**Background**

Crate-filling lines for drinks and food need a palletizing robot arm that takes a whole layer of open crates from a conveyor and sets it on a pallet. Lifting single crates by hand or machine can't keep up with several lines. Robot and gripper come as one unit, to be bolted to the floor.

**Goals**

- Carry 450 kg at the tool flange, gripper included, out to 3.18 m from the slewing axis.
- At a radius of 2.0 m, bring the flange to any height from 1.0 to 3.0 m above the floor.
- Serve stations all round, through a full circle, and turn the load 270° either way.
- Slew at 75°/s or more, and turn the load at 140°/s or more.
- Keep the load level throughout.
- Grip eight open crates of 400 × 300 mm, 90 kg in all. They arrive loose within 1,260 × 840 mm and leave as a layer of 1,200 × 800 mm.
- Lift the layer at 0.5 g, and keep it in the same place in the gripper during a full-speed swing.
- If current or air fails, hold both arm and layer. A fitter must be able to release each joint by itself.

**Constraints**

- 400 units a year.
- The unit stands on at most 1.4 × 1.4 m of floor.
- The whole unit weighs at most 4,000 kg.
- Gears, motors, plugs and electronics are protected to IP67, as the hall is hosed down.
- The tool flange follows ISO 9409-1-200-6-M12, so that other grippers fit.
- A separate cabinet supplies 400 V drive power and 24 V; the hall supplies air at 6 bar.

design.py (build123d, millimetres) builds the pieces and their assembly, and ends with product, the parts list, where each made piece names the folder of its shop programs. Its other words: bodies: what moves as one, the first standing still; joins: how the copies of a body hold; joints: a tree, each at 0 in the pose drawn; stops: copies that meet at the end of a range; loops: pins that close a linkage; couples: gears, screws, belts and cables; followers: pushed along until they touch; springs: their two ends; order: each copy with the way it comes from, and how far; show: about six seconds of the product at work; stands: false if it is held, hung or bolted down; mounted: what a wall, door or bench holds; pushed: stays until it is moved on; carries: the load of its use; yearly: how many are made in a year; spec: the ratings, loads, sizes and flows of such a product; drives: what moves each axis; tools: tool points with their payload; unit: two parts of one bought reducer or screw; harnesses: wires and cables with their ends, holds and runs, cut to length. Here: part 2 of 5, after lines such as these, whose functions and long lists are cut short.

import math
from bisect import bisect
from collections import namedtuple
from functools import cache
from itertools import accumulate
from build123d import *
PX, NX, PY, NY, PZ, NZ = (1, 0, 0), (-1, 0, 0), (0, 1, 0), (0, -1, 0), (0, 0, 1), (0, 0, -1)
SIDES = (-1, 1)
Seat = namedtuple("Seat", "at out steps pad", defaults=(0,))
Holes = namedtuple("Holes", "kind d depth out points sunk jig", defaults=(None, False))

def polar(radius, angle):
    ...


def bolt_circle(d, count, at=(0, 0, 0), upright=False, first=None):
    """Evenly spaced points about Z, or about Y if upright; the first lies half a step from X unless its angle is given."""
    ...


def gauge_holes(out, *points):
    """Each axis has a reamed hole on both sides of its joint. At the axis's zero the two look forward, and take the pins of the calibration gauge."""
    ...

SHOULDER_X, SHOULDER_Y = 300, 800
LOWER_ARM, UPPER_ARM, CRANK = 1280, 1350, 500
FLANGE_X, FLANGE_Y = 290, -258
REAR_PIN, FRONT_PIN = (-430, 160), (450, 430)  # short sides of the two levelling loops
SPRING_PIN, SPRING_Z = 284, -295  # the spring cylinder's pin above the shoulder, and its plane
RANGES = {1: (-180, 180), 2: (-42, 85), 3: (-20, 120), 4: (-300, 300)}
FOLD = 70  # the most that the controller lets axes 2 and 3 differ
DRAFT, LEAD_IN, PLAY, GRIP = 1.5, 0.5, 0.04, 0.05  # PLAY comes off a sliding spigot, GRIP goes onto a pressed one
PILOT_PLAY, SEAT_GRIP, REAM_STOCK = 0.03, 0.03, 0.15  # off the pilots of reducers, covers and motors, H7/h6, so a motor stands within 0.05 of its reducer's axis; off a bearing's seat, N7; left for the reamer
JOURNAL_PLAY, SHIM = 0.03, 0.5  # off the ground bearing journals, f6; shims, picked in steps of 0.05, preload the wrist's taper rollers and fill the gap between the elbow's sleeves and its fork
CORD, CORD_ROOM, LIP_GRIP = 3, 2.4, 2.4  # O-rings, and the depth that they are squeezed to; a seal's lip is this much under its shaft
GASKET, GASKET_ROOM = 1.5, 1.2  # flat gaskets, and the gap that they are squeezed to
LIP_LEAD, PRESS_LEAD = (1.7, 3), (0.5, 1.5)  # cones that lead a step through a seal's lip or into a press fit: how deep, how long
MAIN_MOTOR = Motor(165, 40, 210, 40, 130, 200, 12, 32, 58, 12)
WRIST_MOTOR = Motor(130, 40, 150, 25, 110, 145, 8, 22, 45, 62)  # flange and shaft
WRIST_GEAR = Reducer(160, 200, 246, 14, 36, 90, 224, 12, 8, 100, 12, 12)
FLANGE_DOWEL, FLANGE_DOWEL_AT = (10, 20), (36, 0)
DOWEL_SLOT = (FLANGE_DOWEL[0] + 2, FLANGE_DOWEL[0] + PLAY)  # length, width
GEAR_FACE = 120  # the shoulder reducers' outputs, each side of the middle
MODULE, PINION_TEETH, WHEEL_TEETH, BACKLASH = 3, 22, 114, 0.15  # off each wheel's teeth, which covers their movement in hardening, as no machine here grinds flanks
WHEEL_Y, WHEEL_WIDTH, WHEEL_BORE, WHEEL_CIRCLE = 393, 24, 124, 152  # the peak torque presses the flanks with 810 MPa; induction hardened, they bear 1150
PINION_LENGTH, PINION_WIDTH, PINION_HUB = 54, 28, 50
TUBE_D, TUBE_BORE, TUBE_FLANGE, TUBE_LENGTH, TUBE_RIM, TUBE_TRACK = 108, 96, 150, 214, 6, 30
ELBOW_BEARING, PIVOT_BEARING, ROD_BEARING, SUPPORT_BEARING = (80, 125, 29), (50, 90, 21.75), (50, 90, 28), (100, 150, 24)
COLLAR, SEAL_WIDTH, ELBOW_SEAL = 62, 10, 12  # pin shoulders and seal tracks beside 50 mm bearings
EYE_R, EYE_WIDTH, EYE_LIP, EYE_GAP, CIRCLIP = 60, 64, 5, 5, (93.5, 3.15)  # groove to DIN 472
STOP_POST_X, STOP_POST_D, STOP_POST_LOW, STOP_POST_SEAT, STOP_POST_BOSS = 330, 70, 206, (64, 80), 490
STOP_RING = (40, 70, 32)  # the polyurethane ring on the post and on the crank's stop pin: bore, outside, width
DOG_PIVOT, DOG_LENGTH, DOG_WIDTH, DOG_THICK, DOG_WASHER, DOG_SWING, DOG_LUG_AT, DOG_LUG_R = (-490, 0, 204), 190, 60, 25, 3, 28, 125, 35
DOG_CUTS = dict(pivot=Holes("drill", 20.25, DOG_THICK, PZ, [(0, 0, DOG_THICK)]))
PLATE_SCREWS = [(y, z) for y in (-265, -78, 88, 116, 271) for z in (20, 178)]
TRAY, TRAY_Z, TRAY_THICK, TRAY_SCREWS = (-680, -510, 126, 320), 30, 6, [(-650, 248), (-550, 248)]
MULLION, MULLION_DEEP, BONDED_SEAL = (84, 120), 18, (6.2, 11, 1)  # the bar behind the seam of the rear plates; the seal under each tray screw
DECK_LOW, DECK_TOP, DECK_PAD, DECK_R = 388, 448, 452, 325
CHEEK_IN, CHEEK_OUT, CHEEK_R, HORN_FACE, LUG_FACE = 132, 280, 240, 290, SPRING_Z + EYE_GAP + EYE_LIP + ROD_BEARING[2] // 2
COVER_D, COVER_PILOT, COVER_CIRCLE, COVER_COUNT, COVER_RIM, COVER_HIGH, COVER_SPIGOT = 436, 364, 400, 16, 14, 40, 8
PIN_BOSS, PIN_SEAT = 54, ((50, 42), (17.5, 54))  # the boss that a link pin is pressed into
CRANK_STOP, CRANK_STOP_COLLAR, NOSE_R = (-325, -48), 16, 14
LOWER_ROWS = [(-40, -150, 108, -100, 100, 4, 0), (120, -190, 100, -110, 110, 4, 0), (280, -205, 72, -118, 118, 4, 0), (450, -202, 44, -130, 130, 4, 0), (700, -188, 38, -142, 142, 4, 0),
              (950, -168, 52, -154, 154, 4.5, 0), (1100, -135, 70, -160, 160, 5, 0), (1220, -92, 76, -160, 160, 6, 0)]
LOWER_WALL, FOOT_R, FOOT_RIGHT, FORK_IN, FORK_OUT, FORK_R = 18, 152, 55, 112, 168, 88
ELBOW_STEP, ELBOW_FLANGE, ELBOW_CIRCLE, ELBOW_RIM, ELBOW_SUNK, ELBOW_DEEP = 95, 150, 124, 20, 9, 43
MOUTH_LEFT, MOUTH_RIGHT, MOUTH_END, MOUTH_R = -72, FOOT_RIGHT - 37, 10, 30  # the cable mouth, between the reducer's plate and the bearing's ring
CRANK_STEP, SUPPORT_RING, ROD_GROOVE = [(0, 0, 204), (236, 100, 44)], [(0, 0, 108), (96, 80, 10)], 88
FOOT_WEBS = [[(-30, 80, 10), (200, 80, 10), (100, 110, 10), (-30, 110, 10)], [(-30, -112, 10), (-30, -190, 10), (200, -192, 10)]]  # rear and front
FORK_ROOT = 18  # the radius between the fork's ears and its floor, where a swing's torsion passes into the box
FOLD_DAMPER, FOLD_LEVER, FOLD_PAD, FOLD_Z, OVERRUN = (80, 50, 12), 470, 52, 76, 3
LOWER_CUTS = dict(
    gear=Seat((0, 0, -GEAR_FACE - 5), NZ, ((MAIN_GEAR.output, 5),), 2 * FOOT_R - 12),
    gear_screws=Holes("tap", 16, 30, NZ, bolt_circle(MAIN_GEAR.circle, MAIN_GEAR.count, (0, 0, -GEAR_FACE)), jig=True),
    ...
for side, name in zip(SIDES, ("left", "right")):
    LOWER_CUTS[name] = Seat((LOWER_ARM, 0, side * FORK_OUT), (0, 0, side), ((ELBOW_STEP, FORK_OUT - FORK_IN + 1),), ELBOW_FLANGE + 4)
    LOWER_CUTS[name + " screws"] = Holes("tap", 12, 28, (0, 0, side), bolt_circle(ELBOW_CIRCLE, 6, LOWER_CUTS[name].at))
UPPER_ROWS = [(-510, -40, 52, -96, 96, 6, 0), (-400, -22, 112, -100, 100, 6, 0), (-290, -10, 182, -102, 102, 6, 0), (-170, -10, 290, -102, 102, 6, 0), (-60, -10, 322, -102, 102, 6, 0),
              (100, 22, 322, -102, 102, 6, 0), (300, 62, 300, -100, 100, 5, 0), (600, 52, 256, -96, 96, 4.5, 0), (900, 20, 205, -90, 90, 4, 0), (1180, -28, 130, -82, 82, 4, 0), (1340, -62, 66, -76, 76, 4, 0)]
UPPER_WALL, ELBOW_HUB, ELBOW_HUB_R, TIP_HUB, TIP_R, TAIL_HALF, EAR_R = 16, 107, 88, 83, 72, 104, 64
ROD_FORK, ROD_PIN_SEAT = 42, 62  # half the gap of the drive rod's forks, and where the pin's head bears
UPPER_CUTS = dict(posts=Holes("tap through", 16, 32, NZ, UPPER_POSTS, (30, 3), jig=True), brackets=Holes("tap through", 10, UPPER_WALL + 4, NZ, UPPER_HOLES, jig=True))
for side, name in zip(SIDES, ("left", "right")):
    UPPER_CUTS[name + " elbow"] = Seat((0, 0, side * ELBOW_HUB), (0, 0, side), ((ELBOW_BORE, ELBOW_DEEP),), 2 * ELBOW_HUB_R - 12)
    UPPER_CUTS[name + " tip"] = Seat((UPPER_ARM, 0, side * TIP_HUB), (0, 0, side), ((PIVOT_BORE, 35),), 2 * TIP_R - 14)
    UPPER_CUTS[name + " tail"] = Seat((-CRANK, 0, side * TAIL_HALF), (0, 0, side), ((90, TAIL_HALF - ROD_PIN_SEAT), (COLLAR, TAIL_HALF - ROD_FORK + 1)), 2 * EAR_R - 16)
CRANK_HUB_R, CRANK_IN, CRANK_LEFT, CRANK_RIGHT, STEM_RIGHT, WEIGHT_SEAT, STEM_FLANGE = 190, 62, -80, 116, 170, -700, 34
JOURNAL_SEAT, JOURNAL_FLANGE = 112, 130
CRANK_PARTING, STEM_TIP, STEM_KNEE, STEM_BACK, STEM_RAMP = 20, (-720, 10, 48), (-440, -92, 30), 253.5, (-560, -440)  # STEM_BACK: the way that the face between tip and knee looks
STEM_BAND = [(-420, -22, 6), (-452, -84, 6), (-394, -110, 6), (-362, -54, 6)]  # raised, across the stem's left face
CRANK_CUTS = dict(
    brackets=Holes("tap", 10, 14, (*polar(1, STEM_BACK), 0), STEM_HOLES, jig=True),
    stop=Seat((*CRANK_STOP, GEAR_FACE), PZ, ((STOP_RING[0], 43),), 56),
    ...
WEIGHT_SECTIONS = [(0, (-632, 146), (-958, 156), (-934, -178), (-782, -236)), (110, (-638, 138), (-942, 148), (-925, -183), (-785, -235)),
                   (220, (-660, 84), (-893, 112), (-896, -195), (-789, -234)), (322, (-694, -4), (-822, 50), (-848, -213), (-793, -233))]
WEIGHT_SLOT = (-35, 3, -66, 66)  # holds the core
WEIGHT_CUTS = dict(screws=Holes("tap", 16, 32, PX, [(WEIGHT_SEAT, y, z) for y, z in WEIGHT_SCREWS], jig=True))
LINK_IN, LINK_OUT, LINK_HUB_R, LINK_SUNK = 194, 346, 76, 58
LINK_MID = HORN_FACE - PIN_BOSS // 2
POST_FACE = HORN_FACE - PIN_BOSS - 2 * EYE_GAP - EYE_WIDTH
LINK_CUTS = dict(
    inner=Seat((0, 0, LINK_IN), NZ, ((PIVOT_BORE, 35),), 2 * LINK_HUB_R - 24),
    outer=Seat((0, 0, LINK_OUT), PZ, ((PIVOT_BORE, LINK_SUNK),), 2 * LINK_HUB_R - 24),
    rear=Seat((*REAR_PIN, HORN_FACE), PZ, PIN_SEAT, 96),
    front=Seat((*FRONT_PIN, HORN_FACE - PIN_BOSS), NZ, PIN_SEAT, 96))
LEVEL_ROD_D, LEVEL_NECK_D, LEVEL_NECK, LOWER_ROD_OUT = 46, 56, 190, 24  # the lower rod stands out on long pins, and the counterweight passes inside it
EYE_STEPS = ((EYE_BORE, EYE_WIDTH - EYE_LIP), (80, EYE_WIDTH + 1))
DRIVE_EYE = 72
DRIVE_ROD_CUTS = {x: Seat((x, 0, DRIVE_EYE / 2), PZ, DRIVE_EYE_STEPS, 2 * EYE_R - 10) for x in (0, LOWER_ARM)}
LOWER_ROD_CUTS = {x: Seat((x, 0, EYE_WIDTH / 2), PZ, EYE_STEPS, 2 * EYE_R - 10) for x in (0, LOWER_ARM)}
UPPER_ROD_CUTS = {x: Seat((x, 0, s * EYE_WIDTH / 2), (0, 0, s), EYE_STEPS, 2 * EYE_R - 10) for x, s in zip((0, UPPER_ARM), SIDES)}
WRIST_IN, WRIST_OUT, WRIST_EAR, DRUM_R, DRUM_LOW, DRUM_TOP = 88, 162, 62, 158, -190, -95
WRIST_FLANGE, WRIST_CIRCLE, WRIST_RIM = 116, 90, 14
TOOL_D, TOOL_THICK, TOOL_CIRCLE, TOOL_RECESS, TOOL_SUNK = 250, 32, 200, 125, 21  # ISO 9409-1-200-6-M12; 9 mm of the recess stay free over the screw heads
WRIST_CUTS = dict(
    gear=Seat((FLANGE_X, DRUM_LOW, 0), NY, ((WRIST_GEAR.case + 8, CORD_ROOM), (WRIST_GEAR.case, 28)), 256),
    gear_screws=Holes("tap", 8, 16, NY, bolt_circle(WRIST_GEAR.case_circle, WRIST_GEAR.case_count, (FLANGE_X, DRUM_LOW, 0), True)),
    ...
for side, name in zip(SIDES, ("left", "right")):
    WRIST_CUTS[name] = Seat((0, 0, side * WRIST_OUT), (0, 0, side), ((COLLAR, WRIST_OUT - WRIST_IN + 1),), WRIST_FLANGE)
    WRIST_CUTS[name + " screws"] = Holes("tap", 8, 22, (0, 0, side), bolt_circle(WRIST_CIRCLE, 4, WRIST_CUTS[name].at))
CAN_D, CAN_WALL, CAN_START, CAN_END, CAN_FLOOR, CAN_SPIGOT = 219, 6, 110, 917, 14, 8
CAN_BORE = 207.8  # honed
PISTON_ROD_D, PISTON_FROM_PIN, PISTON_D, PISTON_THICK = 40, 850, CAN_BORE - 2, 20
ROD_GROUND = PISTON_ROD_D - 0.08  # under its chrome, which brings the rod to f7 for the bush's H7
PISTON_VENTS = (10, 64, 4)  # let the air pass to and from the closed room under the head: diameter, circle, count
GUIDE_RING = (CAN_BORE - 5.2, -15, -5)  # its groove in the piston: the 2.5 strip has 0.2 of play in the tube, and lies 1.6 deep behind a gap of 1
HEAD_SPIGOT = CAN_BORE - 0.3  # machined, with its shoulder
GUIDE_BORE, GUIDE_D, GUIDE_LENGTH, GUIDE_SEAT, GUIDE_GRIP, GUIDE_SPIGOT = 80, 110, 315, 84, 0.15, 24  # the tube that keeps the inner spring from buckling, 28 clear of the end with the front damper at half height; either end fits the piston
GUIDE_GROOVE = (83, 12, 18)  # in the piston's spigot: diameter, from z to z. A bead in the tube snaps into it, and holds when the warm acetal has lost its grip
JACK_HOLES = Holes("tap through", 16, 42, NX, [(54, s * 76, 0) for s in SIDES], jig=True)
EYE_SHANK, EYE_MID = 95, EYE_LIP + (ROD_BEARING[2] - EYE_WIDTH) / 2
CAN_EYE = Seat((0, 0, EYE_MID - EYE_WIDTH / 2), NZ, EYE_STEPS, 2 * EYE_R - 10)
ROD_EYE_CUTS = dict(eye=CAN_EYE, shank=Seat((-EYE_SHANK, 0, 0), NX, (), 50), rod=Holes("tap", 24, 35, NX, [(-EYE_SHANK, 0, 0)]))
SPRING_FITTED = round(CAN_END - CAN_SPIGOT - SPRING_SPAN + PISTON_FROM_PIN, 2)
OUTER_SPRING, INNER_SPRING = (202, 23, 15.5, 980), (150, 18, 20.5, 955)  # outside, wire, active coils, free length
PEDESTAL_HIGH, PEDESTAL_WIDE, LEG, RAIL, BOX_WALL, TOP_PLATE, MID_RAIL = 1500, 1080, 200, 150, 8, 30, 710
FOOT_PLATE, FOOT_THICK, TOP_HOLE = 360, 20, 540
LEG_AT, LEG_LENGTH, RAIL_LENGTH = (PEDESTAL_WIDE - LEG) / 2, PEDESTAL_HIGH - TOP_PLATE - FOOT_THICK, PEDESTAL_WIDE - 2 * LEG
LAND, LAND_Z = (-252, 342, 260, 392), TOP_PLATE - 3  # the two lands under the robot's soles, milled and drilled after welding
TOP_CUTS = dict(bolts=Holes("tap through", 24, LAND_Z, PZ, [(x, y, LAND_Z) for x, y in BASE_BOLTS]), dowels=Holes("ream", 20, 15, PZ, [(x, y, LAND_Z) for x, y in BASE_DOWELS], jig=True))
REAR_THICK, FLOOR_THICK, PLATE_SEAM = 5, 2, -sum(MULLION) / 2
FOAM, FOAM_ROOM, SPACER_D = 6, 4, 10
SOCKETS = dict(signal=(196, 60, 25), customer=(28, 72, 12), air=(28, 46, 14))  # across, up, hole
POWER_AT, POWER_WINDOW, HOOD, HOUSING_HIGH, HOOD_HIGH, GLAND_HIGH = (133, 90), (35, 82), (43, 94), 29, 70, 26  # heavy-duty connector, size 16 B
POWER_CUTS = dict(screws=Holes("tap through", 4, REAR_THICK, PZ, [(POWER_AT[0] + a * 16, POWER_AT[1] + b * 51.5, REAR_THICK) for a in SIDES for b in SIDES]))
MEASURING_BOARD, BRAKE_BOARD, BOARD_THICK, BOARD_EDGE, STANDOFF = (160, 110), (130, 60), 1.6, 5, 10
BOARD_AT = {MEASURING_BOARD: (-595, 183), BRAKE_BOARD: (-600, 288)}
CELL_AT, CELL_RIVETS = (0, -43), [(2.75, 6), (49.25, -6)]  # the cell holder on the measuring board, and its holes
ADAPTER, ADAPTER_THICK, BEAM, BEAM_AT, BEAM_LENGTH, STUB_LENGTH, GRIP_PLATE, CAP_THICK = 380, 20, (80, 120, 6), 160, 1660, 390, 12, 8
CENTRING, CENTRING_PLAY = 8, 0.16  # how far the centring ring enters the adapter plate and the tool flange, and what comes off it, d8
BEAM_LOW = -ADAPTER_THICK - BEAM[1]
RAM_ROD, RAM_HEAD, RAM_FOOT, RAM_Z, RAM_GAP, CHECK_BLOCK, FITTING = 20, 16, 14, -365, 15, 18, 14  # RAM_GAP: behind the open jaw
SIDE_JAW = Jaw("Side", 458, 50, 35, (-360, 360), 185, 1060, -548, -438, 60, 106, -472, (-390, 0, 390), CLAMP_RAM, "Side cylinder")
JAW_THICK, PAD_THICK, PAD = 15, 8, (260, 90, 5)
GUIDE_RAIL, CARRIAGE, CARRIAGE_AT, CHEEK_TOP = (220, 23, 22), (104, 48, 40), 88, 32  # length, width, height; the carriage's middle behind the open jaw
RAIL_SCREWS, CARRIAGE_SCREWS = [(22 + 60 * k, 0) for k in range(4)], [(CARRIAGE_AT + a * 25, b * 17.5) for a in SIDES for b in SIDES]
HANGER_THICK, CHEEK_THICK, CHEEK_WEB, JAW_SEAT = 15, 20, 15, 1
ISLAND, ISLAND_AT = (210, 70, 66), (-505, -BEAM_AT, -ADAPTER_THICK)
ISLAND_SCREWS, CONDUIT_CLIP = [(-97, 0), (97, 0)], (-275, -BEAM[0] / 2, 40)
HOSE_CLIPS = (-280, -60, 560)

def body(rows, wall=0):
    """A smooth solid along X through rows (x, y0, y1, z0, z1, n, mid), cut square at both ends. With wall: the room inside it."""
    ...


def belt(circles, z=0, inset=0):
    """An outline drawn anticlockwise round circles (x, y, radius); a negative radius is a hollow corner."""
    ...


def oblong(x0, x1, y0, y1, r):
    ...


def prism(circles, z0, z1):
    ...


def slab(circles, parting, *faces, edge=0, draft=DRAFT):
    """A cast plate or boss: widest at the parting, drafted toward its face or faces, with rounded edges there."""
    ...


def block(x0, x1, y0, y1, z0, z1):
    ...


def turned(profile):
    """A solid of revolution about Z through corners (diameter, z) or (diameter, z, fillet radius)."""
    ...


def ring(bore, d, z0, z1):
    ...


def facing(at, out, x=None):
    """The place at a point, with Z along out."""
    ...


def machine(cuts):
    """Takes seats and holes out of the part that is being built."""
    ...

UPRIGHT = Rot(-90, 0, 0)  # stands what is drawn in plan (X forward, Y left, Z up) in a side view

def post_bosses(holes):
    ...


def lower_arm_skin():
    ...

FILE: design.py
@cache
def lower_arm_room():
    """The hollow, the fork's gap, the cable mouth between the foot's webs, and the step that the crank turns in."""
    with BuildPart() as room:
        add(body(LOWER_ROWS, LOWER_WALL) & block(60, 1030, -300, 300, -200, 200))
        add(prism([(0, 0, 118)], -140, -74), mode=Mode.SUBTRACT)  # keeps the reducer's screw holes blind
        add([prism([(x, y, r + LOWER_WALL) for x, y, r in CRANK_STEP], FOOT_RIGHT - LOWER_WALL, 140), prism(SUPPORT_RING, MOUTH_RIGHT, FOOT_RIGHT)], mode=Mode.SUBTRACT)  # the wall follows the step, and carries the ring
        add([Plane.YZ * prism(oblong(-120, 36, -80, 80, 30), 1000, 1150), block(1010, 1100, -60, 0, -FORK_IN, FORK_IN)])
        add(slab([(1400, 110, 20), (1105, 110, 20), (985, -210, 20), (1400, -210, 20)], 0, -FORK_IN, FORK_IN, edge=FORK_ROOT, draft=0))
        add(prism([(100, 50, 20), (20, 150, 20), (-170, 150, 20), (-170, -190, 20), (40, -190, 20), (100, -130, 20)], MOUTH_LEFT, MOUTH_RIGHT))
        add([prism(web, -GEAR_FACE, FOOT_RIGHT) for web in FOOT_WEBS], mode=Mode.SUBTRACT)
        add(Plane.XZ * prism(oblong(-120, MOUTH_END, MOUTH_LEFT, MOUTH_RIGHT, MOUTH_R), -200, 220))
        add(prism(CRANK_STEP, FOOT_RIGHT, 140))
        add(post_bosses(LOWER_CUTS["posts"]), mode=Mode.SUBTRACT)
        add(prism([(100, 135, 20), (60, 180, 20), (-180, 180, 20), (-180, -100, 20), (-130, -130, 20), (0, 0, -108)], -71, FOOT_RIGHT + 1))  # the drive rod passes here
        add(prism(oblong(-130, 215, ROD_GROOVE, 200, 6), -36, 36))  # and here, when the loop lies on its upper damper
        add([Pos(LOWER_ARM, 0) * Rot(0, 0, FOLD + OVERRUN - 90) * block(-330, -170, -14, 40, 1 - FORK_IN, FORK_IN - 1),  # bevels for the upper arm's tail and its underside
             Pos(LOWER_ARM, 0) * Rot(0, 0, -FOLD - OVERRUN - 90) * block(310, 440, 59, 110, 1 - FORK_IN, FORK_IN - 1)])
    return room.part


def make_lower_arm():
    with BuildPart() as arm:
        add(lower_arm_skin())
        add(lower_arm_room(), mode=Mode.SUBTRACT)
        machine(LOWER_CUTS)
    return arm.part


@cache
def upper_arm_skin():
    with BuildPart() as arm:
        add(body(UPPER_ROWS))
        add(slab([(0, 0, ELBOW_HUB_R)], 0, -ELBOW_HUB, ELBOW_HUB, edge=3))
        add(slab([(UPPER_ARM, 0, TIP_R)], 0, -TIP_HUB, TIP_HUB, edge=4))
        add(slab([(-CRANK, 0, EAR_R)], 0, -TAIL_HALF, TAIL_HALF, edge=5))
    return arm.part


@cache
def upper_arm_windows():
    """Slots in both sides, two windows under the tail, and the cable's way out and a hand hole at the tip."""
    with BuildPart() as windows:
        add(slab([(455, 180, 30), (620, 140, 26)], 0, -135, 135))
        add(UPRIGHT * prism(oblong(-405, -280, -42, 42, 30), -70, 30))
        add(UPRIGHT * prism(oblong(-190, -80, -42, 42, 30), -60, 40))
        add(UPRIGHT * prism(oblong(1150, 1280, -42, 42, 38), 50, 180))
        add(UPRIGHT * prism([(1262, 0, 40)], -100, 0))
        add(Rot(180, 0, 0) * rod_way())
    return windows.part


@cache
def upper_arm_room():
    with BuildPart() as room:
        add(body(UPPER_ROWS, UPPER_WALL) & block(-432, 1310, -200, 400, -200, 200))
        add(upper_arm_windows())
        add([prism([(0, 0, ELBOW_HUB_R - 4)], -120, 120), prism([(UPPER_ARM, 0, TIP_R - 10)], -120, 120), *post_bosses(UPPER_CUTS["posts"])], mode=Mode.SUBTRACT)
        add([prism([(0, 0, 55)], -110, 110), prism([(UPPER_ARM, 0, 39)], -90, 90)])
    return room.part


def make_upper_arm():
    with BuildPart() as arm:
        add(upper_arm_skin())
        add(upper_arm_room(), mode=Mode.SUBTRACT)
        machine(UPPER_CUTS)
    return arm.part


def rod_way():
    """What the drive rod sweeps above the crank."""
    x, y = polar(500, 90.5 - FOLD - OVERRUN)
    with BuildPart() as way:
        add(prism([(-CRANK, 0, 45), (x - CRANK, y, 56), (-CRANK, 300, 20), (-x - CRANK, y, 56)], -ROD_FORK, ROD_FORK))
        add(prism([(-CRANK, 0, EYE_R + 8)], -ROD_FORK, ROD_FORK))
    return way.part


@cache
def crank_skin(seat=WEIGHT_SEAT):
    neck = [(-CRANK, 0, EAR_R + 2), STEM_TIP, STEM_KNEE, (-235, -135, 36), (-215, -68, 30)]
    with BuildPart() as crank:
        add(slab([(-598, 22, 36), STEM_TIP, STEM_KNEE, (-CRANK, 0, 4 - EAR_R)], CRANK_PARTING, STEM_RIGHT, edge=14))
        add(Plane.XZ * prism([(STEM_RAMP[0], STEM_RIGHT + 2, 2), (STEM_RAMP[1], CRANK_RIGHT - 14, 2), (-380, CRANK_RIGHT - 14, 2), (-380, STEM_RIGHT + 9, 2)], -100, 200), mode=Mode.SUBTRACT)
        add(slab(neck, CRANK_PARTING, CRANK_LEFT + 3, CRANK_RIGHT, edge=12))
        add(prism(oblong(WEIGHT_SEAT - 20, WEIGHT_SEAT + STEM_FLANGE, 45, 142, 8), -106, 106))
        add(block(seat - 200, seat, -200, 200, -200, 200), mode=Mode.SUBTRACT)
        add(slab([(0, 0, CRANK_HUB_R), (-265, 75, -70), (-330, -50, 40), (-260, -125, 36)], CRANK_IN + 28, CRANK_IN, GEAR_FACE, edge=6))
        add(slab([(0, 0, 146)], GEAR_FACE - 5, GEAR_FACE + 5))
        add(slab([(-CRANK, 0, EAR_R - 4)], CRANK_PARTING, CRANK_LEFT, CRANK_RIGHT + 4))
        add(slab(STEM_BAND, CRANK_LEFT + 6, CRANK_LEFT, draft=20))
    return crank.part


@cache
def crank_room():
    with BuildPart() as room:
        add(rod_way())
        add(prism([(-235, 40, 12), (-415, 40, 12), (-415, -80, 12), (-235, -128, 12)], -ROD_FORK - 4, 78))
        add(prism([(-602, 70, 12), (-655, 70, 12), (-655, -14, 12), (-602, -30, 12)], 70, STEM_RIGHT - 30))
    return room.part


def make_crank():
    with BuildPart() as crank:
        add(crank_skin())
        add(crank_room(), mode=Mode.SUBTRACT)
        machine(CRANK_CUTS)
    return crank.part


@cache
def counterweight_skin():
    with BuildPart() as weight:
        add(Solid.make_loft([belt([(x, y, 16) for x, y in corners], z, z * 0.024) for z, *corners in WEIGHT_SECTIONS]))
        mirror(about=Plane.XY)
    return weight.part

@cache
def counterweight_room():
    """The scoops that clear the deck with the arm right up and the spring cylinder with it right down, the drive rod's way, and the recess for the crank's stem."""
    pin, elbow = (Vector(*polar(r, a), SPRING_Z) for r, a in ((SPRING_PIN, 90 + RANGES[3][1]), (LOWER_ARM, 90 + FOLD + OVERRUN)))
    lowest = Rot(0, 0, RANGES[3][0]) * Pos(-SHOULDER_X, -SHOULDER_Y) * UPRIGHT
    with BuildPart() as room:
        add(lowest * turned([(0, 200), (830, 200), (830, 470, 40), (640, 540), (0, 540)]) & block(-900, -600, -320, 0, -340, 340))
        add([rod_way(), Plane(pin, x_dir=NZ, z_dir=elbow - pin) * prism([(0, y, CAN_D / 2 + 5) for y in (0, -CAN_D)], 0, LOWER_ARM)])
        add(Plane.YZ * prism(oblong(-66, 230, -118, STEM_RIGHT + 8, 12), WEIGHT_SEAT, -560))
        add([prism([(-803, 16, 12), (-826, -70, 12)], -235, 235), Plane.YZ * prism(oblong(*WEIGHT_SLOT, 16), -812, WEIGHT_SEAT + 10)])  # cored, to freeze sound
    return room.part


def make_counterweight():
    with BuildPart() as weight:
        add(counterweight_skin())
        add(counterweight_room(), mode=Mode.SUBTRACT)
        machine(WEIGHT_CUTS)
    return weight.part


@cache
def drive_rod_skin():
    with BuildPart() as rod:
        add(slab([(20, 0, 38), (LOWER_ARM / 2, -12, 38), (LOWER_ARM - 20, 0, 38), (LOWER_ARM / 2, 12, 38)], 0, -31, 31, edge=8, draft=3))
        for side in SIDES:
            add(slab([(130, 0, 24), (LOWER_ARM / 2, -10, 24), (LOWER_ARM - 130, 0, 24), (LOWER_ARM / 2, 10, 24)], side * 32, side * 15, edge=6, draft=15), mode=Mode.SUBTRACT)
        for x in (0, LOWER_ARM):
            add(slab([(x, 0, EYE_R)], 0, -DRIVE_EYE / 2, DRIVE_EYE / 2, edge=4))
    return rod.part


def make_drive_rod():
    with BuildPart() as rod:
        add(drive_rod_skin())
        machine(DRIVE_ROD_CUTS)
        add([circlip_groove(seat) for seat in DRIVE_ROD_CUTS.values()], mode=Mode.SUBTRACT)
    return rod.part


def circlip_groove(seat):
    floor = ROD_BEARING[2] - seat.steps[0][1]
    return facing(seat.at, seat.out) * ring(0, CIRCLIP[0], floor, floor + CIRCLIP[1])


@cache
def level_rod_skin(length):
    half = [(0, 30), (LEVEL_NECK_D, 30), (LEVEL_NECK_D, LEVEL_NECK), (LEVEL_ROD_D, LEVEL_NECK + 12)]
    with BuildPart() as rod:
        add(Plane.YZ * turned(half + [(d, length - x) for d, x in half[::-1]]))
        for x in (0, length):
            add(slab([(x, 0, EYE_R)], 0, -EYE_WIDTH / 2, EYE_WIDTH / 2, edge=4))
    return rod.part


def level_rod(length, cuts):
    with BuildPart() as rod:
        add(level_rod_skin(length))
        machine(cuts)
        add([circlip_groove(seat) for seat in cuts.values()], mode=Mode.SUBTRACT)
    return rod.part


def make_lower_rod():
    return level_rod(LOWER_ARM, LOWER_ROD_CUTS)


def make_upper_rod():
    return level_rod(UPPER_ARM, UPPER_ROD_CUTS)


@cache
def link_skin():
    half = PIN_BOSS / 2 - 3
    panel = [(0, 115, 30), (300, 335, 24), (-250, 165, 24)]
    windows = (oblong(-105, 55, 180, 235, 14), [(130, 235, 16), (225, 300, 14), (115, 268, 16)])
    with BuildPart() as link:
        add(slab([(0, 0, 68), (*FRONT_PIN, 56), (*REAR_PIN, 56)], LINK_MID, LINK_MID - half, LINK_MID + half, edge=6, draft=3))
        for side in SIDES:
            add(slab(panel, LINK_MID + side * (half + 1), LINK_MID + side * 9, edge=5, draft=15), mode=Mode.SUBTRACT)
        for window in windows:
            add(slab(window, LINK_MID, LINK_MID - half - 1, LINK_MID + half + 1, draft=-8), mode=Mode.SUBTRACT)
        add(slab([(0, 0, LINK_HUB_R)], LINK_MID, LINK_IN, LINK_OUT, edge=8))
        for pin in (REAR_PIN, FRONT_PIN):
            add(slab([(*pin, 48)], LINK_MID, HORN_FACE - PIN_BOSS, HORN_FACE))
    return link.part


def link_room():
    return prism([(0, 0, 39)], LINK_IN, LINK_OUT)


def make_link():
    with BuildPart() as link:
        add(link_skin())
        add(link_room(), mode=Mode.SUBTRACT)
        machine(LINK_CUTS)
    return link.part


@cache
def wrist_skin():
    cheek = [(0, 0, WRIST_EAR - 4), (170, -125, 40), (300, -125, 40), (215, -50, 40)]
    post = [(520, 480, 46), (335, 490, 36), (170, -40, 36), (370, -125, 36), (540, 60, -110), (520, 330, 44)]
    with BuildPart() as wrist:
        add(Pos(FLANGE_X, 0) * UPRIGHT * turned([(0, DRUM_LOW), (260, DRUM_LOW), (2 * DRUM_R, DRUM_LOW + 30, 20), (2 * DRUM_R, DRUM_TOP - 4, 22), (170, DRUM_TOP - 4), (169, DRUM_TOP), (0, DRUM_TOP)]))
        for side in SIDES:
            add(slab(cheek, side * (WRIST_IN + 6), side * (WRIST_OUT - 18), edge=16))
            add(slab([(0, 0, WRIST_EAR)], side * WRIST_IN, side * WRIST_OUT, edge=2))
        add(slab(post, POST_FACE - PIN_BOSS, POST_FACE - 8, edge=10))
        add(slab([(*FRONT_PIN, 49)], POST_FACE - 20, POST_FACE))
        add(slab([(410, 320, 30), (340, 330, 24), (250, 20, 30), (315, 20, 30)], POST_FACE, POST_FACE - 30, edge=8, draft=15), mode=Mode.SUBTRACT)
    return wrist.part


def wrist_room():
    return Pos(FLANGE_X, 0) * UPRIGHT * turned([(0, DRUM_LOW + 24), (250, DRUM_LOW + 24, 10), (250, DRUM_TOP - 23, 10), (0, DRUM_TOP - 23)])


def wrist_panel():
    """The sunk panel in the post's left face, under the rib that carries the pin."""
    return slab([(480, 345, 18), (360, 345, 18), (315, 195, 18), (430, 195, 18)], POST_FACE - PIN_BOSS - 1, POST_FACE - PIN_BOSS + 8, edge=5, draft=15)


def make_wrist_housing():
    with BuildPart() as wrist:
        add(wrist_skin())
        add([wrist_room(), wrist_panel()], mode=Mode.SUBTRACT)
        machine(WRIST_CUTS)
    return wrist.part


# ======== Small castings
GEAR_COVER_CUTS = dict(
    motor=Seat((0, 0, COVER_HIGH), PZ, ((MAIN_MOTOR.spigot + 8, CORD_ROOM), (MAIN_MOTOR.spigot, COVER_HIGH - 3)), 230),
    motor_screws=Holes("tap", 12, 20, PZ, bolt_circle(MAIN_MOTOR.circle, 4, (0, 0, COVER_HIGH))),
    screws=Holes("drill", 11, COVER_RIM, PZ, bolt_circle(COVER_CIRCLE, COVER_COUNT, (0, 0, COVER_RIM)), (20, 2)),
    plug=Holes("tap through", 20, 33, PZ, [(0, -154, 34)], (32, 2), jig=True),
    filler=Holes("tap through", 20, 20, PZ, [(0, 154, 21)], (32, 4), jig=True))


def gear_cover_skin():
    with BuildPart() as cover:
        add(turned([(0, 4), (330, 4, 4), (340, -COVER_SPIGOT), (COVER_PILOT - PILOT_PLAY - 2 * LEAD_IN, -COVER_SPIGOT), (COVER_PILOT - PILOT_PLAY, LEAD_IN - COVER_SPIGOT), (COVER_PILOT - PILOT_PLAY, 0), (COVER_D, 0),
                    (COVER_D - 1, COVER_RIM, 4), (372, COVER_RIM), (244, 24, 6), (236, COVER_HIGH), (0, COVER_HIGH)]))
        add(slab([(0, -154, 26), (0, -110, 36)], 8, 34, edge=4, draft=5))
    return cover.part


def make_gear_cover():
    with BuildPart() as cover:
        add(gear_cover_skin())
        machine(GEAR_COVER_CUTS)
    return cover.part


def octagon(width, corner, r):
    far, near = width / 2 - r, width / 2 - corner - r * math.tan(math.pi / 8)
    return [(x, y, r) for x, y in ((far, near), (near, far), (-near, far), (-far, near), (-far, -near), (-near, -far), (near, -far), (far, -near))]


def cover_screws(motor):
    return bolt_circle(motor.width - 16, 4, first=22.5)


def motor_cover_skin(motor):
    with BuildPart() as cover:
        add(slab(octagon(motor.width + 4, motor.corner + 4, 14), 0, motor.cover, edge=6, draft=2))
        add(slab(octagon(motor.width - 10, motor.corner, 9), 0, motor.cover - 5, edge=3, draft=2), mode=Mode.SUBTRACT)
        add([slab([(x, y, 8)], motor.cover - 4, 0, draft=2) for x, y, _ in cover_screws(motor)])
    return cover.part


def motor_cover_cuts(motor):
    return dict(screws=Holes("drill", 5.5, motor.cover, PZ, [(x, y, motor.cover) for x, y, _ in cover_screws(motor)], (10, 5)))


def motor_cover(motor):
    with BuildPart() as cover:
        add(motor_cover_skin(motor))
        machine(motor_cover_cuts(motor))
    return cover.part


def make_main_motor_cover():
    return motor_cover(MAIN_MOTOR)


def make_wrist_motor_cover():
    return motor_cover(WRIST_MOTOR)


def can_eye():
    return slab([(0, 0, EYE_R)], 0, EYE_MID - EYE_WIDTH / 2, EYE_MID + EYE_WIDTH / 2, edge=3)


def cylinder_head_skin(stock=0):
    spigot, shoulder, tip = HEAD_SPIGOT + 2 * stock, CAN_START + stock, CAN_START + 12
    with BuildPart() as head:
        add(Plane.YZ * turned([(0, 51), (90, 56), (CAN_D, 80, 26), (CAN_D, shoulder), (spigot, shoulder), (spigot, tip - LEAD_IN), (spigot - 2 * LEAD_IN, tip), (0, tip)]))
        add(can_eye())
        add(slab([(10, 0, 50), (62, -36, 16), (62, 36, 16)], 0, -40, 15, edge=4))
        add([slab(oblong(x, x + 44, y - 17, y + 17, 4), 0, -17, 17, edge=3) for x, y, _ in JACK_HOLES.points])
    return head.part


def cylinder_head_room():
    return Plane.YZ * turned([(0, 80), (80, 80), (186, 98, 12), (188, CAN_START + 20), (0, CAN_START + 20)])


def make_cylinder_head():
    with BuildPart() as head:
        add(cylinder_head_skin())
        add([cylinder_head_room(), circlip_groove(CAN_EYE), ring(0, CAN_EYE.pad + 2, CAN_EYE.at[2] - 20, CAN_EYE.at[2])], mode=Mode.SUBTRACT)
        machine(dict(eye=CAN_EYE, jacks=JACK_HOLES))
    return head.part


def rod_eye_skin():
    with BuildPart() as eye:
        add(can_eye())
        add(Plane.YZ * turned([(0, -EYE_SHANK), (56, -EYE_SHANK), (60, 2 - EYE_SHANK), (60, -70), (36, -58), (36, -40), (0, -40)]))
        add(slab([(-20, 0, 36), (-64, 0, 22)], 0, -26, 16, edge=6))
    return eye.part


def make_rod_eye():
    with BuildPart() as eye:
        add(rod_eye_skin())
        add(circlip_groove(CAN_EYE), mode=Mode.SUBTRACT)
        machine(ROD_EYE_CUTS)
    return eye.part


# ======== Turned pieces: outside and bore as (diameter, z) with z rising, and holes
Round = namedtuple("Round", "outside bore cuts", defaults=((), {}))


def stepped(z, *steps, ends=1):
    """Corners of steps (diameter, up to z) from z on, with both ends chamfered; a negative chamfer opens a bore's mouths. A step's third and fourth entries are cones at its start and its end."""
    corners = []
    for d, to, *leads in steps:
        first, second = (*leads, None, None)[:2]
        corners += [(d - 2 * first[0], z), (d, z + first[1])] if first else [(d, z)]
        corners += [(d, to - second[1]), (d - 2 * second[0], to)] if second else [(d, to)]
        z = to
    (d0, z0), (d1, z1) = corners[0], corners[-1]
    return [(d0 - 2 * ends, z0), (d0, z0 + abs(ends)), *corners[1:-1], (d1, z1 - abs(ends)), (d1 - 2 * ends, z1)]


def nut_end(z):
    """A 50 mm journal to just past z, then the relief and M50 x 1.5 thread for a support washer and a KM10 nut."""
    return (50 - JOURNAL_PLAY, z + 1), (47.6, z + 4), (50, z + 17)


def flange_holes(circle, count, rim, d, sunk):
    return dict(screws=Holes("drill", d, rim, PZ, bolt_circle(circle, count, (0, 0, rim)), sunk))


PIN_SHOULDER, ELBOW_FACE, WRIST_FACE = EYE_GAP + EYE_LIP, FORK_OUT + SHIM, WRIST_OUT + SHIM
ELBOW_CUP, TIP_CUP, LINK_CUPS = ELBOW_HUB - ELBOW_DEEP, TIP_HUB - 35, (LINK_IN + 35, LINK_OUT - LINK_SUNK)
ELBOW_HOLES = flange_holes(ELBOW_CIRCLE, 6, ELBOW_RIM, 13.5, (20, ELBOW_SUNK))
LINK_NUT, CAN_SHOULDER, CAN_NUT = LINK_CUPS[1] + PIVOT_BEARING[2], SPRING_Z + ROD_BEARING[2] / 2, SPRING_Z - ROD_BEARING[2] / 2
# One shaft runs through the elbow, so that both ears of the fork take the spring cylinder's moment as a couple. Its nut clamps sleeve, cone, spacer, cone and sleeve
# against its collar: the ground spacer alone sets the preload, and the fork can't spread. 27 kN bend the shaft to 85 MPa, and tilt a cone by 2 minutes at most
ELBOW_NUT, SLEEVE_TIP = ELBOW_FACE + ELBOW_RIM - ELBOW_SUNK, ELBOW_CUP + ELBOW_BEARING[2] - ELBOW_FACE
ELBOW_SHAFT = Round(stepped(CAN_NUT - 17, (50, CAN_NUT - 4), (47.6, CAN_NUT - 1), (50 - JOURNAL_PLAY, CAN_SHOULDER), (COLLAR, CAN_SHOULDER + PIN_SHOULDER), (ELBOW_STEP, -ELBOW_NUT),
                            (ELBOW_BEARING[0] - JOURNAL_PLAY, ELBOW_NUT - 6, None, LIP_LEAD), (67, ELBOW_NUT - 1), (70, ELBOW_NUT + 14, None, (1.5, 1.5)),
                            (COLLAR - PLAY, LINK_CUPS[0] - PIVOT_BEARING[2], None, LIP_LEAD), *nut_end(LINK_NUT)))
ELBOW_SLEEVE = Round(stepped(SLEEVE_TIP, (ELBOW_STEP - PILOT_PLAY, 0), (ELBOW_FLANGE, ELBOW_RIM), ends=1.5), stepped(SLEEVE_TIP, (ELBOW_BEARING[0], ELBOW_RIM - ELBOW_SUNK), (ELBOW_STEP + 3, ELBOW_RIM), ends=-1), ELBOW_HOLES)
ELBOW_SPACER = Round(stepped(-ELBOW_CUP - 2, (92, ELBOW_CUP + 2), ends=0.5), stepped(-ELBOW_CUP - 2, (ELBOW_BEARING[0] + 0.2, ELBOW_CUP + 2), ends=-1))
WRIST_SHAFT = Round(stepped(TIP_CUP - WRIST_FACE, (PIVOT_BEARING[0] - JOURNAL_PLAY, TIP_CUP + PIVOT_BEARING[2] - WRIST_FACE), (COLLAR - PLAY, 0, LIP_LEAD), (WRIST_FLANGE, WRIST_RIM)), cuts=flange_holes(WRIST_CIRCLE, 4, WRIST_RIM, 9, (15, 8)))
LINK_PIN, LOWER_ROD_PIN = (Round(stepped(-40, (50 + GRIP, 0), (COLLAR, collar), *nut_end(collar + ROD_BEARING[2])), cuts=dict(screw=Holes("tap", 16, 30, NZ, [(0, 0, -40)])))
                           for collar in (PIN_SHOULDER, PIN_SHOULDER + LOWER_ROD_OUT))
# The lower rod hangs beside the line through its two self-aligning bearings. A ring in each eye's lip runs on the pin's collar, and keeps it from rolling over; pressed in, it has 0.3 of play
RING_D, RING_BORE, RING_LENGTH = EYE_STEPS[1][0] + 0.2, COLLAR + 0.5, EYE_LIP - 1
EYE_RING = Round([(RING_D, 0), (RING_D, RING_LENGTH - LEAD_IN), (RING_D - 2 * LEAD_IN, RING_LENGTH)], [(RING_BORE, 0), (RING_BORE, RING_LENGTH - LEAD_IN), (RING_BORE + 2 * LEAD_IN, RING_LENGTH)])
SLEEVE_END = ROD_PIN_SEAT + 4
ROD_PIN = Round(stepped(-ROD_PIN_SEAT - 14, (86, -ROD_PIN_SEAT), (COLLAR + GRIP, -ROD_FORK, None, PRESS_LEAD), (COLLAR - 2, -ROD_BEARING[2] / 2), *nut_end(SLEEVE_END - 4)),
                cuts=dict(puller=Holes("tap", 12, 24, NZ, [(0, 0, -ROD_PIN_SEAT - 14)], jig=True)))
ROD_SLEEVE = Round(stepped(ROD_BEARING[2] / 2, (COLLAR - PLAY, ROD_PIN_SEAT + 0.1), (80, SLEEVE_END), ends=0.5), stepped(ROD_BEARING[2] / 2, (50.05, SLEEVE_END), ends=-0.5))
JOURNAL_TOP = GEAR_FACE - 10
# The reducers alone locate arm and crank: the support bearing slides on its journal, 1.5 mm clear of the shoulder
SUPPORT_JOURNAL = Round(stepped(FOOT_RIGHT - 27, (SUPPORT_BEARING[0] - JOURNAL_PLAY, FOOT_RIGHT + 0.5), (JOURNAL_SEAT + GRIP, JOURNAL_TOP, PRESS_LEAD), (JOURNAL_FLANGE, GEAR_FACE - 0.2)), stepped(FOOT_RIGHT - 27, (70, GEAR_FACE - 0.2), ends=-1))
# The link's lock nut is tightened home against a spacer between the cones, whose length is ground to give their preload
LINK_SPACER = Round(stepped(LINK_CUPS[0] - 2, (60, LINK_CUPS[1] + 2), ends=0.5), stepped(LINK_CUPS[0] - 2, (50.2, LINK_CUPS[1] + 2), ends=-1))
STOP_POST = Round(stepped(2 - STOP_POST_SEAT[1], (STOP_POST_SEAT[0] + GRIP, 0), (STOP_POST_D, DECK_LOW - STOP_POST_LOW - STOP_RING[2]), (STOP_RING[0], DECK_LOW - STOP_POST_LOW)),
                  cuts=dict(screw=Holes("tap", 16, 30, NZ, [(0, 0, 2 - STOP_POST_SEAT[1])], jig=True)))
STOP_PIN = Round(stepped(-41, (STOP_RING[0] + GRIP, 0), (50, CRANK_STOP_COLLAR), (STOP_RING[0], CRANK_STOP_COLLAR + STOP_RING[2])))
CENTRING_RING = Round(stepped(-CENTRING, (TOOL_RECESS - CENTRING_PLAY, CENTRING), ends=0.5), stepped(-CENTRING, (100, CENTRING), ends=-0.5))
CABLE_TUBE = Round(stepped(-TUBE_LENGTH, (TUBE_D - PLAY, 0), (TUBE_FLANGE, TUBE_RIM), ends=2), stepped(-TUBE_LENGTH, (TUBE_BORE, TUBE_RIM), ends=-3), flange_holes(134, 4, TUBE_RIM, 6.6, None))
TOOL_FLANGE = Round(stepped(0, (TOOL_D, TOOL_THICK + 4)), stepped(0, (TOOL_RECESS, CENTRING + 0.2), (120, TOOL_SUNK), (50, TOOL_THICK), (WRIST_GEAR.output, TOOL_THICK + 4), ends=-0.5),
                    dict(tool=Holes("tap through", 12, TOOL_THICK + 4, NZ, bolt_circle(TOOL_CIRCLE, 6)), dowel=Holes("ream", 12, 14, NZ, [(TOOL_CIRCLE / 2, 0, 0)], jig=True),
                         screws=Holes("drill", 13.5, TOOL_THICK - TOOL_SUNK, NZ, bolt_circle(WRIST_GEAR.circle, WRIST_GEAR.count, (0, 0, TOOL_SUNK))), gauge=gauge_holes(PY, (0, TOOL_D / 2, TOOL_THICK / 2))))
ROD_LENGTH, ROD_FLATS = PISTON_FROM_PIN - EYE_SHANK, (36, 14)
PISTON_ROD = Round(stepped(-PISTON_THICK - 26, (24, -PISTON_THICK + 2), (19.6, -PISTON_THICK + 8), (24 - PLAY, 0), (ROD_GROUND, ROD_LENGTH), (19.6, ROD_LENGTH + 6), (24, ROD_LENGTH + 30), ends=2))
PISTON = Round(stepped(-PISTON_THICK, (PISTON_D + 1, GUIDE_RING[1]), GUIDE_RING[::2], (PISTON_D, 0), (GUIDE_SEAT + GUIDE_GRIP, GUIDE_GROOVE[1]), GUIDE_GROOVE[::2], (GUIDE_SEAT + GUIDE_GRIP, GUIDE_SPIGOT)),
               stepped(-PISTON_THICK, (24, 0), (44, GUIDE_SPIGOT), ends=-0.5),
               dict(vents=Holes("drill", PISTON_VENTS[0], PISTON_THICK + GUIDE_SPIGOT, PZ, bolt_circle(*PISTON_VENTS[1:], (0, 0, GUIDE_SPIGOT)), jig=True)))
BEAD_D, BEAD_FROM, BEAD_TO = GUIDE_GROOVE[0] + 0.1, GUIDE_GROOVE[1] + 0.3, GUIDE_GROOVE[2] - 0.3
GUIDE_MOUTH = [(GUIDE_SEAT + 2, 0), (GUIDE_SEAT, 1), (GUIDE_SEAT, BEAD_FROM), (BEAD_D, BEAD_FROM + 2), (BEAD_D, BEAD_TO), (GUIDE_SEAT, BEAD_TO), (GUIDE_SEAT, GUIDE_SPIGOT + 1), (GUIDE_BORE, GUIDE_SPIGOT + 1)]
SPRING_GUIDE = Round(stepped(0, (GUIDE_D, GUIDE_LENGTH), ends=2), GUIDE_MOUTH + [(d, GUIDE_LENGTH - z) for d, z in GUIDE_MOUTH[::-1]])
BUSH_D, BUSH_LENGTH, WIPER_D, WIPER_SEAT = 46, 40, 66, CAN_FLOOR - 58  # with the piston right home, the eye and the flats stay clear of the wiper
CYLINDER_END = Round(stepped(WIPER_SEAT - BUSH_LENGTH - 4, (GUIDE_D, -CAN_SPIGOT), (CAN_BORE - 0.6, 0), (CAN_D, CAN_FLOOR), ends=3),
                     stepped(WIPER_SEAT - BUSH_LENGTH - 4, (42, WIPER_SEAT - BUSH_LENGTH), (BUSH_D, WIPER_SEAT), (WIPER_D, CAN_FLOOR - 36), (100, CAN_FLOOR - 3), (170, CAN_FLOOR), ends=-1),
                     dict(vents=Holes("drill", 10, CAN_FLOOR + CAN_SPIGOT, PZ, [(*polar(76, a), CAN_FLOOR) for a in (-85, -74, -63)], jig=True)))
PINION = Round(stepped(0, (MODULE * (PINION_TEETH + 2), PINION_WIDTH), (PINION_HUB, PINION_LENGTH), ends=0.5), stepped(0, (MAIN_MOTOR.shaft, PINION_LENGTH), ends=-0.5))
POST_LENGTH = 100
CABLE_POST = Round(stepped(-POST_LENGTH, (12, -22), (16, -4), (13, 0), (26, 6), ends=1))
POST_FLATS, POST_CUTS = 22, dict(tie=Holes("drill", 5.5, 12, PY, [(0, 6, 7 - POST_LENGTH)]))


def round_piece(shape):
    (_, z0), (_, z1) = shape.outside[0], shape.outside[-1]
    with BuildPart() as piece:
        add(turned([*shape.outside, *(shape.bore[::-1] or [(0, z1), (0, z0)])]))
        machine(shape.cuts)
    return piece.part


def make_elbow_shaft():
    return round_piece(ELBOW_SHAFT)


def make_elbow_sleeve():
    return round_piece(ELBOW_SLEEVE)


def make_elbow_spacer():
    return round_piece(ELBOW_SPACER)


def make_wrist_shaft():
    return round_piece(WRIST_SHAFT)


def make_link_pin():
    return round_piece(LINK_PIN)


def make_lower_rod_pin():
    return round_piece(LOWER_ROD_PIN)


def make_eye_ring():
    return round_piece(EYE_RING)


def make_rod_pin():
    return round_piece(ROD_PIN)


def make_rod_sleeve():
    return round_piece(ROD_SLEEVE)


def make_support_journal():
    return round_piece(SUPPORT_JOURNAL)


def make_cable_tube():
    return round_piece(CABLE_TUBE)


def make_tool_flange():
    with BuildPart() as flange:
        add(round_piece(TOOL_FLANGE))
        with BuildSketch(Plane.XY.offset(TOOL_SUNK)), Locations(FLANGE_DOWEL_AT):
            SlotOverall(*DOWEL_SLOT)
        extrude(amount=TOOL_THICK - TOOL_SUNK, mode=Mode.SUBTRACT)
    return flange.part


def make_link_spacer():
    return round_piece(LINK_SPACER)


def make_stop_post():
    return round_piece(STOP_POST)


def make_stop_pin():
    return round_piece(STOP_PIN)


def make_centring_ring():
    return round_piece(CENTRING_RING)


def make_piston_rod():
    with BuildPart() as rod:
        add(round_piece(PISTON_ROD))
        add([block(-20, 20, s * ROD_FLATS[0] / 2, s * 25, ROD_LENGTH - ROD_FLATS[1], ROD_LENGTH + 1) for s in SIDES], mode=Mode.SUBTRACT)  # spanner flats
    return rod.part


def make_piston():
    return round_piece(PISTON)


def make_cylinder_end():
    return round_piece(CYLINDER_END)


def make_cable_post():
    with BuildPart() as post:
        add(round_piece(CABLE_POST))
        machine(POST_CUTS)
        add([block(-20, 20, s * POST_FLATS / 2, s * 20, 1.5, 7) for s in SIDES], mode=Mode.SUBTRACT)  # spanner flats
    return post.part


def key_width(shaft):
    return {32: 10, 22: 6}[shaft]  # DIN 6885


def teeth(count, z0, z1):
    """An involute spur gear, 20 degrees, with a tooth on X."""
    pitch = MODULE * count / 2
    base, root, tip = pitch * math.cos(math.radians(20)), pitch - 1.25 * MODULE, pitch + MODULE
    unrolled = lambda r: math.tan(math.acos(base / r)) - math.acos(base / r)
    half = lambda r: math.degrees((math.pi * MODULE / 2 - BACKLASH) / (2 * pitch) + unrolled(pitch) - unrolled(max(r, base)))
    radii = [max(base, root) + (tip - max(base, root)) * (k / 5) ** 1.5 for k in range(6)]
    edges = []
    for middle in (360 * k / count for k in range(count)):
        for side in SIDES:
            edges.append(Edge.make_spline([Vector(polar(r, middle + side * half(r))) for r in radii]))
            if base > root:
                edges.append(Edge.make_line(polar(root, middle + side * half(root)), polar(base, middle + side * half(root))))
        edges.append(Edge.make_three_point_arc(*(polar(tip, middle + k * half(tip)) for k in (-1, 0, 1))))
        edges.append(Edge.make_three_point_arc(*(polar(root, middle + a) for a in (half(root), 180 / count, 360 / count - half(root)))))
    return Pos(0, 0, z0) * Solid.extrude(Face(Wire.combine(edges)[0]), (0, 0, z1 - z0))


KEYWAY_TO = MAIN_MOTOR.shaft / 2 + 3.3
WHEEL_CUTS = dict(screws=Holes("drill", 9, WHEEL_WIDTH, PZ, bolt_circle(WHEEL_CIRCLE, 8, (0, 0, WHEEL_WIDTH)), (15, 9)), bore=Seat((0, 0, 0), NZ, ((WHEEL_BORE, WHEEL_WIDTH + 0.5),)))


def make_pinion():
    with BuildPart() as pinion:
        add(round_piece(PINION))
        add(teeth(PINION_TEETH, 0, PINION_LENGTH), mode=Mode.INTERSECT)
        add(block(0, KEYWAY_TO, -5, 5, 0, PINION_LENGTH), mode=Mode.SUBTRACT)
    return pinion.part


def make_centre_wheel():
    with BuildPart() as wheel:
        add(teeth(WHEEL_TEETH, 0, WHEEL_WIDTH))
        machine(WHEEL_CUTS)
    return wheel.part


def make_cylinder_tube():
    return ring(CAN_BORE, CAN_D, 0, CAN_END - CAN_START)


def make_spring_guide():
    return round_piece(SPRING_GUIDE)

def make_outer_spring():
    return ring(OUTER_SPRING[0] - 2 * OUTER_SPRING[1], OUTER_SPRING[0], 0, SPRING_FITTED)


def make_inner_spring():
    return ring(INNER_SPRING[0] - 2 * INNER_SPRING[1], INNER_SPRING[0], 0, SPRING_FITTED)


# ======== Sawn box sections, along X: width, height, wall, corner, length
LEG_BOX, RAIL_BOX = (LEG, LEG, BOX_WALL, 12, LEG_LENGTH), (LEG - 30, RAIL, BOX_WALL, 12, RAIL_LENGTH)
BEAM_BOX, STUB_BOX = (*BEAM, 8, BEAM_LENGTH), (*BEAM, 8, STUB_LENGTH)
CROSS_BOX = (*BEAM, 8, 2 * BEAM_AT - BEAM[0])  # carries the side jaws' moment from stub to stub, so that it doesn't rack the beams
BEAM_CUTS = dict(island=Holes("tap through", 5, BEAM[2], PZ, [(ISLAND_AT[0] + x, y, BEAM[1] / 2) for x, y in ISLAND_SCREWS]), clip=Holes("tap through", 6, BEAM[2], NY, [CONDUIT_CLIP]),
                 hoses=Holes("tap through", 6, BEAM[2], NZ, [(x, 0, -BEAM[1] / 2) for x in HOSE_CLIPS]))
STUB_CUTS = dict(hoses=Holes("tap through", 6, BEAM[2], NZ, [(-60, 0, -BEAM[1] / 2)]))


def vent(box):
    return dict(vent=Holes("drill", 6, box[2], NZ, [(0, 0, -box[1] / 2)]))  # lets the air out in welding


def box_section(box, cuts):
    wide, high, wall, corner, length = box
    with BuildPart() as tube:
        with BuildSketch(Plane.YZ):
            RectangleRounded(wide, high, corner)
            RectangleRounded(wide - 2 * wall, high - 2 * wall, corner - wall, mode=Mode.SUBTRACT)
        extrude(amount=length / 2, both=True)
        machine(cuts)
    return tube.part


def make_pedestal_leg():
    return box_section(LEG_BOX, vent(LEG_BOX))


def make_pedestal_rail():
    return box_section(RAIL_BOX, vent(RAIL_BOX))


def make_gripper_beam():
    return box_section(BEAM_BOX, BEAM_CUTS)


def make_gripper_stub():
    return box_section(STUB_BOX, STUB_CUTS)


def make_cross_member():
    return box_section(CROSS_BOX, vent(CROSS_BOX))


# ======== Cut plates, lying on z = 0
def plate(outline, thick, holes=(), cuts=None, windows=()):
    """holes (x, y, diameter) and windows are cut with the outline."""
    with BuildPart() as piece:
        with BuildSketch():
            add(Face(belt(outline)))
            for window in windows:
                add(Face(belt(window)), mode=Mode.SUBTRACT)
            for x, y, d in holes:
                with Locations((x, y)):
                    Circle(d / 2, mode=Mode.SUBTRACT)
        extrude(amount=thick, dir=PZ)
        machine(cuts or {})
    return piece.part


def centred(wide, high, r=3):
    return oblong(-wide / 2, wide / 2, -high / 2, high / 2, r)


def make_pedestal_top():
    with BuildPart() as top:
        add(plate(centred(PEDESTAL_WIDE, PEDESTAL_WIDE, 12), TOP_PLATE, [(0, 0, TOP_HOLE)]))
        add([prism(oblong(*LAND[:2], *sorted(s * y for y in LAND[2:]), 10), LAND_Z, TOP_PLATE) for s in SIDES], mode=Mode.SUBTRACT)
        machine(TOP_CUTS)
    return top.part


def make_pedestal_foot():
    return plate(centred(FOOT_PLATE, FOOT_PLATE, 20), FOOT_THICK, [(a * 140, b * 140, 26) for a in SIDES for b in SIDES])  # for M24 floor anchors


def rear_screws(side):
    return [(-y, z, 6.6) for y, z in PLATE_SCREWS if side * (-y - PLATE_SEAM) > 0]


def make_connector_plate():
    window = [(POWER_AT[0] + x, POWER_AT[1] + y, r) for x, y, r in centred(*POWER_WINDOW, 2)]
    return plate([(316, 156, 32), (PLATE_SEAM + 2.5, 186, 2), (PLATE_SEAM + 2.5, 12, 2), (354, 14, 4)], REAR_THICK, [*SOCKETS.values(), *rear_screws(1)], POWER_CUTS, [window])


def make_rear_gasket():
    """A frame with a window behind each plate, glued to the base."""
    left, right = -MULLION[1], -MULLION[0]
    windows = [(305, 138, 30), (right + 4, 164, 4), (right + 4, 34, 4), (323, 42, 12)], [(left - 4, 164, 4), (-305, 138, 30), (-323, 42, 12), (left - 4, 34, 4)]
    return plate([(316, 156, 32), (-316, 156, 32), (-354, 14, 4), (354, 14, 4)], FOAM, [(-y, z, SPACER_D) for y, z in PLATE_SCREWS], windows=windows)


def motor_gasket(motor):
    return plate(octagon(motor.width, motor.corner, 6), GASKET, [(0, 0, motor.width - 30), *((x, y, 5.5) for x, y, _ in cover_screws(motor))])


def make_main_motor_gasket():
    return motor_gasket(MAIN_MOTOR)


def make_wrist_motor_gasket():
    return motor_gasket(WRIST_MOTOR)


def make_stop_dog():
    return plate([(0, 0, DOG_WIDTH / 2), (DOG_LENGTH, 0, DOG_WIDTH / 2)], DOG_THICK, cuts=DOG_CUTS)


def make_board_cover():
    return plate([(PLATE_SEAM - 2.5, 186, 2), (-316, 156, 32), (-354, 14, 4), (PLATE_SEAM - 2.5, 12, 2)], REAR_THICK, rear_screws(-1))


def make_rating_plate():
    return plate(centred(92, 90), 0.5)


def board_holes(size):
    return [(a * (size[0] / 2 - BOARD_EDGE), b * (size[1] / 2 - BOARD_EDGE)) for a in SIDES for b in SIDES]


TRAY_CUTS = dict(standoffs=Holes("tap through", 3, TRAY_THICK, PZ, [(u + x, v + y, TRAY_THICK) for size, (u, v) in BOARD_AT.items() for x, y in board_holes(size)]),
                 screws=Holes("tap through", 6, TRAY_THICK, PZ, [(x, y, TRAY_THICK) for x, y in TRAY_SCREWS]))


def make_board_tray():
    return plate(oblong(*TRAY, 8), TRAY_THICK, cuts=TRAY_CUTS)


def circuit_board(size):
    with BuildPart() as board:
        with BuildSketch():
            Rectangle(*size)
            with Locations(*board_holes(size)):
                Circle(1.6, mode=Mode.SUBTRACT)
        extrude(amount=BOARD_THICK)
    return board.part


def make_measuring_board():
    with BuildPart() as board:
        add(circuit_board(MEASURING_BOARD))
        with Locations(CELL_AT), Locations(*CELL_RIVETS):
            Hole(1.3)
    return board.part


def make_brake_board():
    return circuit_board(BRAKE_BOARD)


ADAPTER_CUTS = dict(screws=Holes("drill", 13.5, ADAPTER_THICK, PZ, bolt_circle(TOOL_CIRCLE, 6, (0, 0, ADAPTER_THICK))), dowel=Holes("ream", 12, ADAPTER_THICK, PZ, [(TOOL_CIRCLE / 2, 0, ADAPTER_THICK)]))
SADDLE, SADDLE_LOW = (460, 180), BEAM_LOW - GRIP_PLATE
SADDLE_CUTS = dict(lifting=Holes("tap through", 10, GRIP_PLATE, PZ, [(s * (SADDLE[0] / 2 - 13), 0, GRIP_PLATE) for s in SIDES]))  # for lifting eyes; a screw closes each
ADAPTER_SEAT = dict(centring=Seat((0, 0, ADAPTER_THICK), PZ, ((TOOL_RECESS, CENTRING),)))
RAIL_BAR = (960, 80)  # 315 N m at most at the hangers' welds: 19 MPa
RAIL_CUTS = dict(sensors=Holes("drill", 18.5, SIDE_JAW.mount, PZ, [(s * 430, RAM_Z, SIDE_JAW.mount) for s in SIDES]))  # for a customer's M18 sensors
SPARE_HOLES = [*((70 * k, SIDE_JAW.high - 12) for k in range(-2, 3)), *((s * x, (SIDE_JAW.low + SIDE_JAW.high) / 2) for s in SIDES for x in (170, 400))]  # in the side jaws, for other pads


def ram_screws(jaw):
    return [(a * jaw.ram.pitch / 2, b * jaw.ram.pitch / 2) for a in SIDES for b in SIDES]


def ram_holes(jaw):
    """The cylinders' screws and rods, through the plate that they stand on."""
    return dict(screws=Holes("drill", 9, jaw.mount, PZ, [(x + u, RAM_Z + v, jaw.mount) for x in jaw.rams for u, v in ram_screws(jaw)]), rods=Holes("drill", 25, jaw.mount, PZ, [(x, RAM_Z, jaw.mount) for x in jaw.rams]))


def carriage_holes(jaw, hand):
    return dict(screws=Holes("drill", 6.6, GRIP_PLATE, PZ, [(hand * (jaw.back + u), jaw.guide + v, GRIP_PLATE) for u, v in CARRIAGE_SCREWS]))


def cheek_face(jaw):
    """How far from the jaw's middle its cheeks carry the rails."""
    return jaw.hanger + GRIP_PLATE / 2 + CARRIAGE[2]


def cheek_holes(jaw):
    levels = [CHEEK_TOP - 15 - k * (jaw.cheek - 36) / 2 for k in range(3)]
    return dict(rail=Holes("drill", 6.6, CHEEK_WEB, PZ, [(x, y, (CHEEK_THICK + CHEEK_WEB) / 2) for x, y in RAIL_SCREWS]), jaw=Holes("tap", 6, 18, NX, [(-JAW_SEAT, y, CHEEK_THICK / 2) for y in levels], jig=True))


def cheek_seats(jaw):
    """The middles of the cheeks, along the jaw."""
    return [s * (cheek_face(jaw) + CHEEK_WEB / 2) for s in SIDES]


def jaw_holes(jaw):
    cheeks = [(x, jaw.guide + y, JAW_THICK) for x in cheek_seats(jaw) for _, y, _ in cheek_holes(jaw)["jaw"].points]
    spare = dict(spare=Holes("drill", 7, JAW_THICK, PZ, [(*p, JAW_THICK) for p in SPARE_HOLES])) if jaw.kind == "Side" else {}
    return spare | dict(cheeks=Holes("drill", 7, JAW_THICK, PZ, cheeks), rods=Holes("drill", 11, JAW_THICK, PZ, [(x, RAM_Z, JAW_THICK) for x in jaw.rams]))


def make_adapter_plate():
    return plate(centred(ADAPTER, ADAPTER - 20, 10), ADAPTER_THICK, [(0, 0, 100)], ADAPTER_CUTS | ADAPTER_SEAT)


def make_stub_cap():
    return plate(centred(400, BEAM[1]), CAP_THICK, [(0, 12, 16)])


def make_saddle():
    return plate(centred(*SADDLE, 6), GRIP_PLATE, cuts=SADDLE_CUTS)
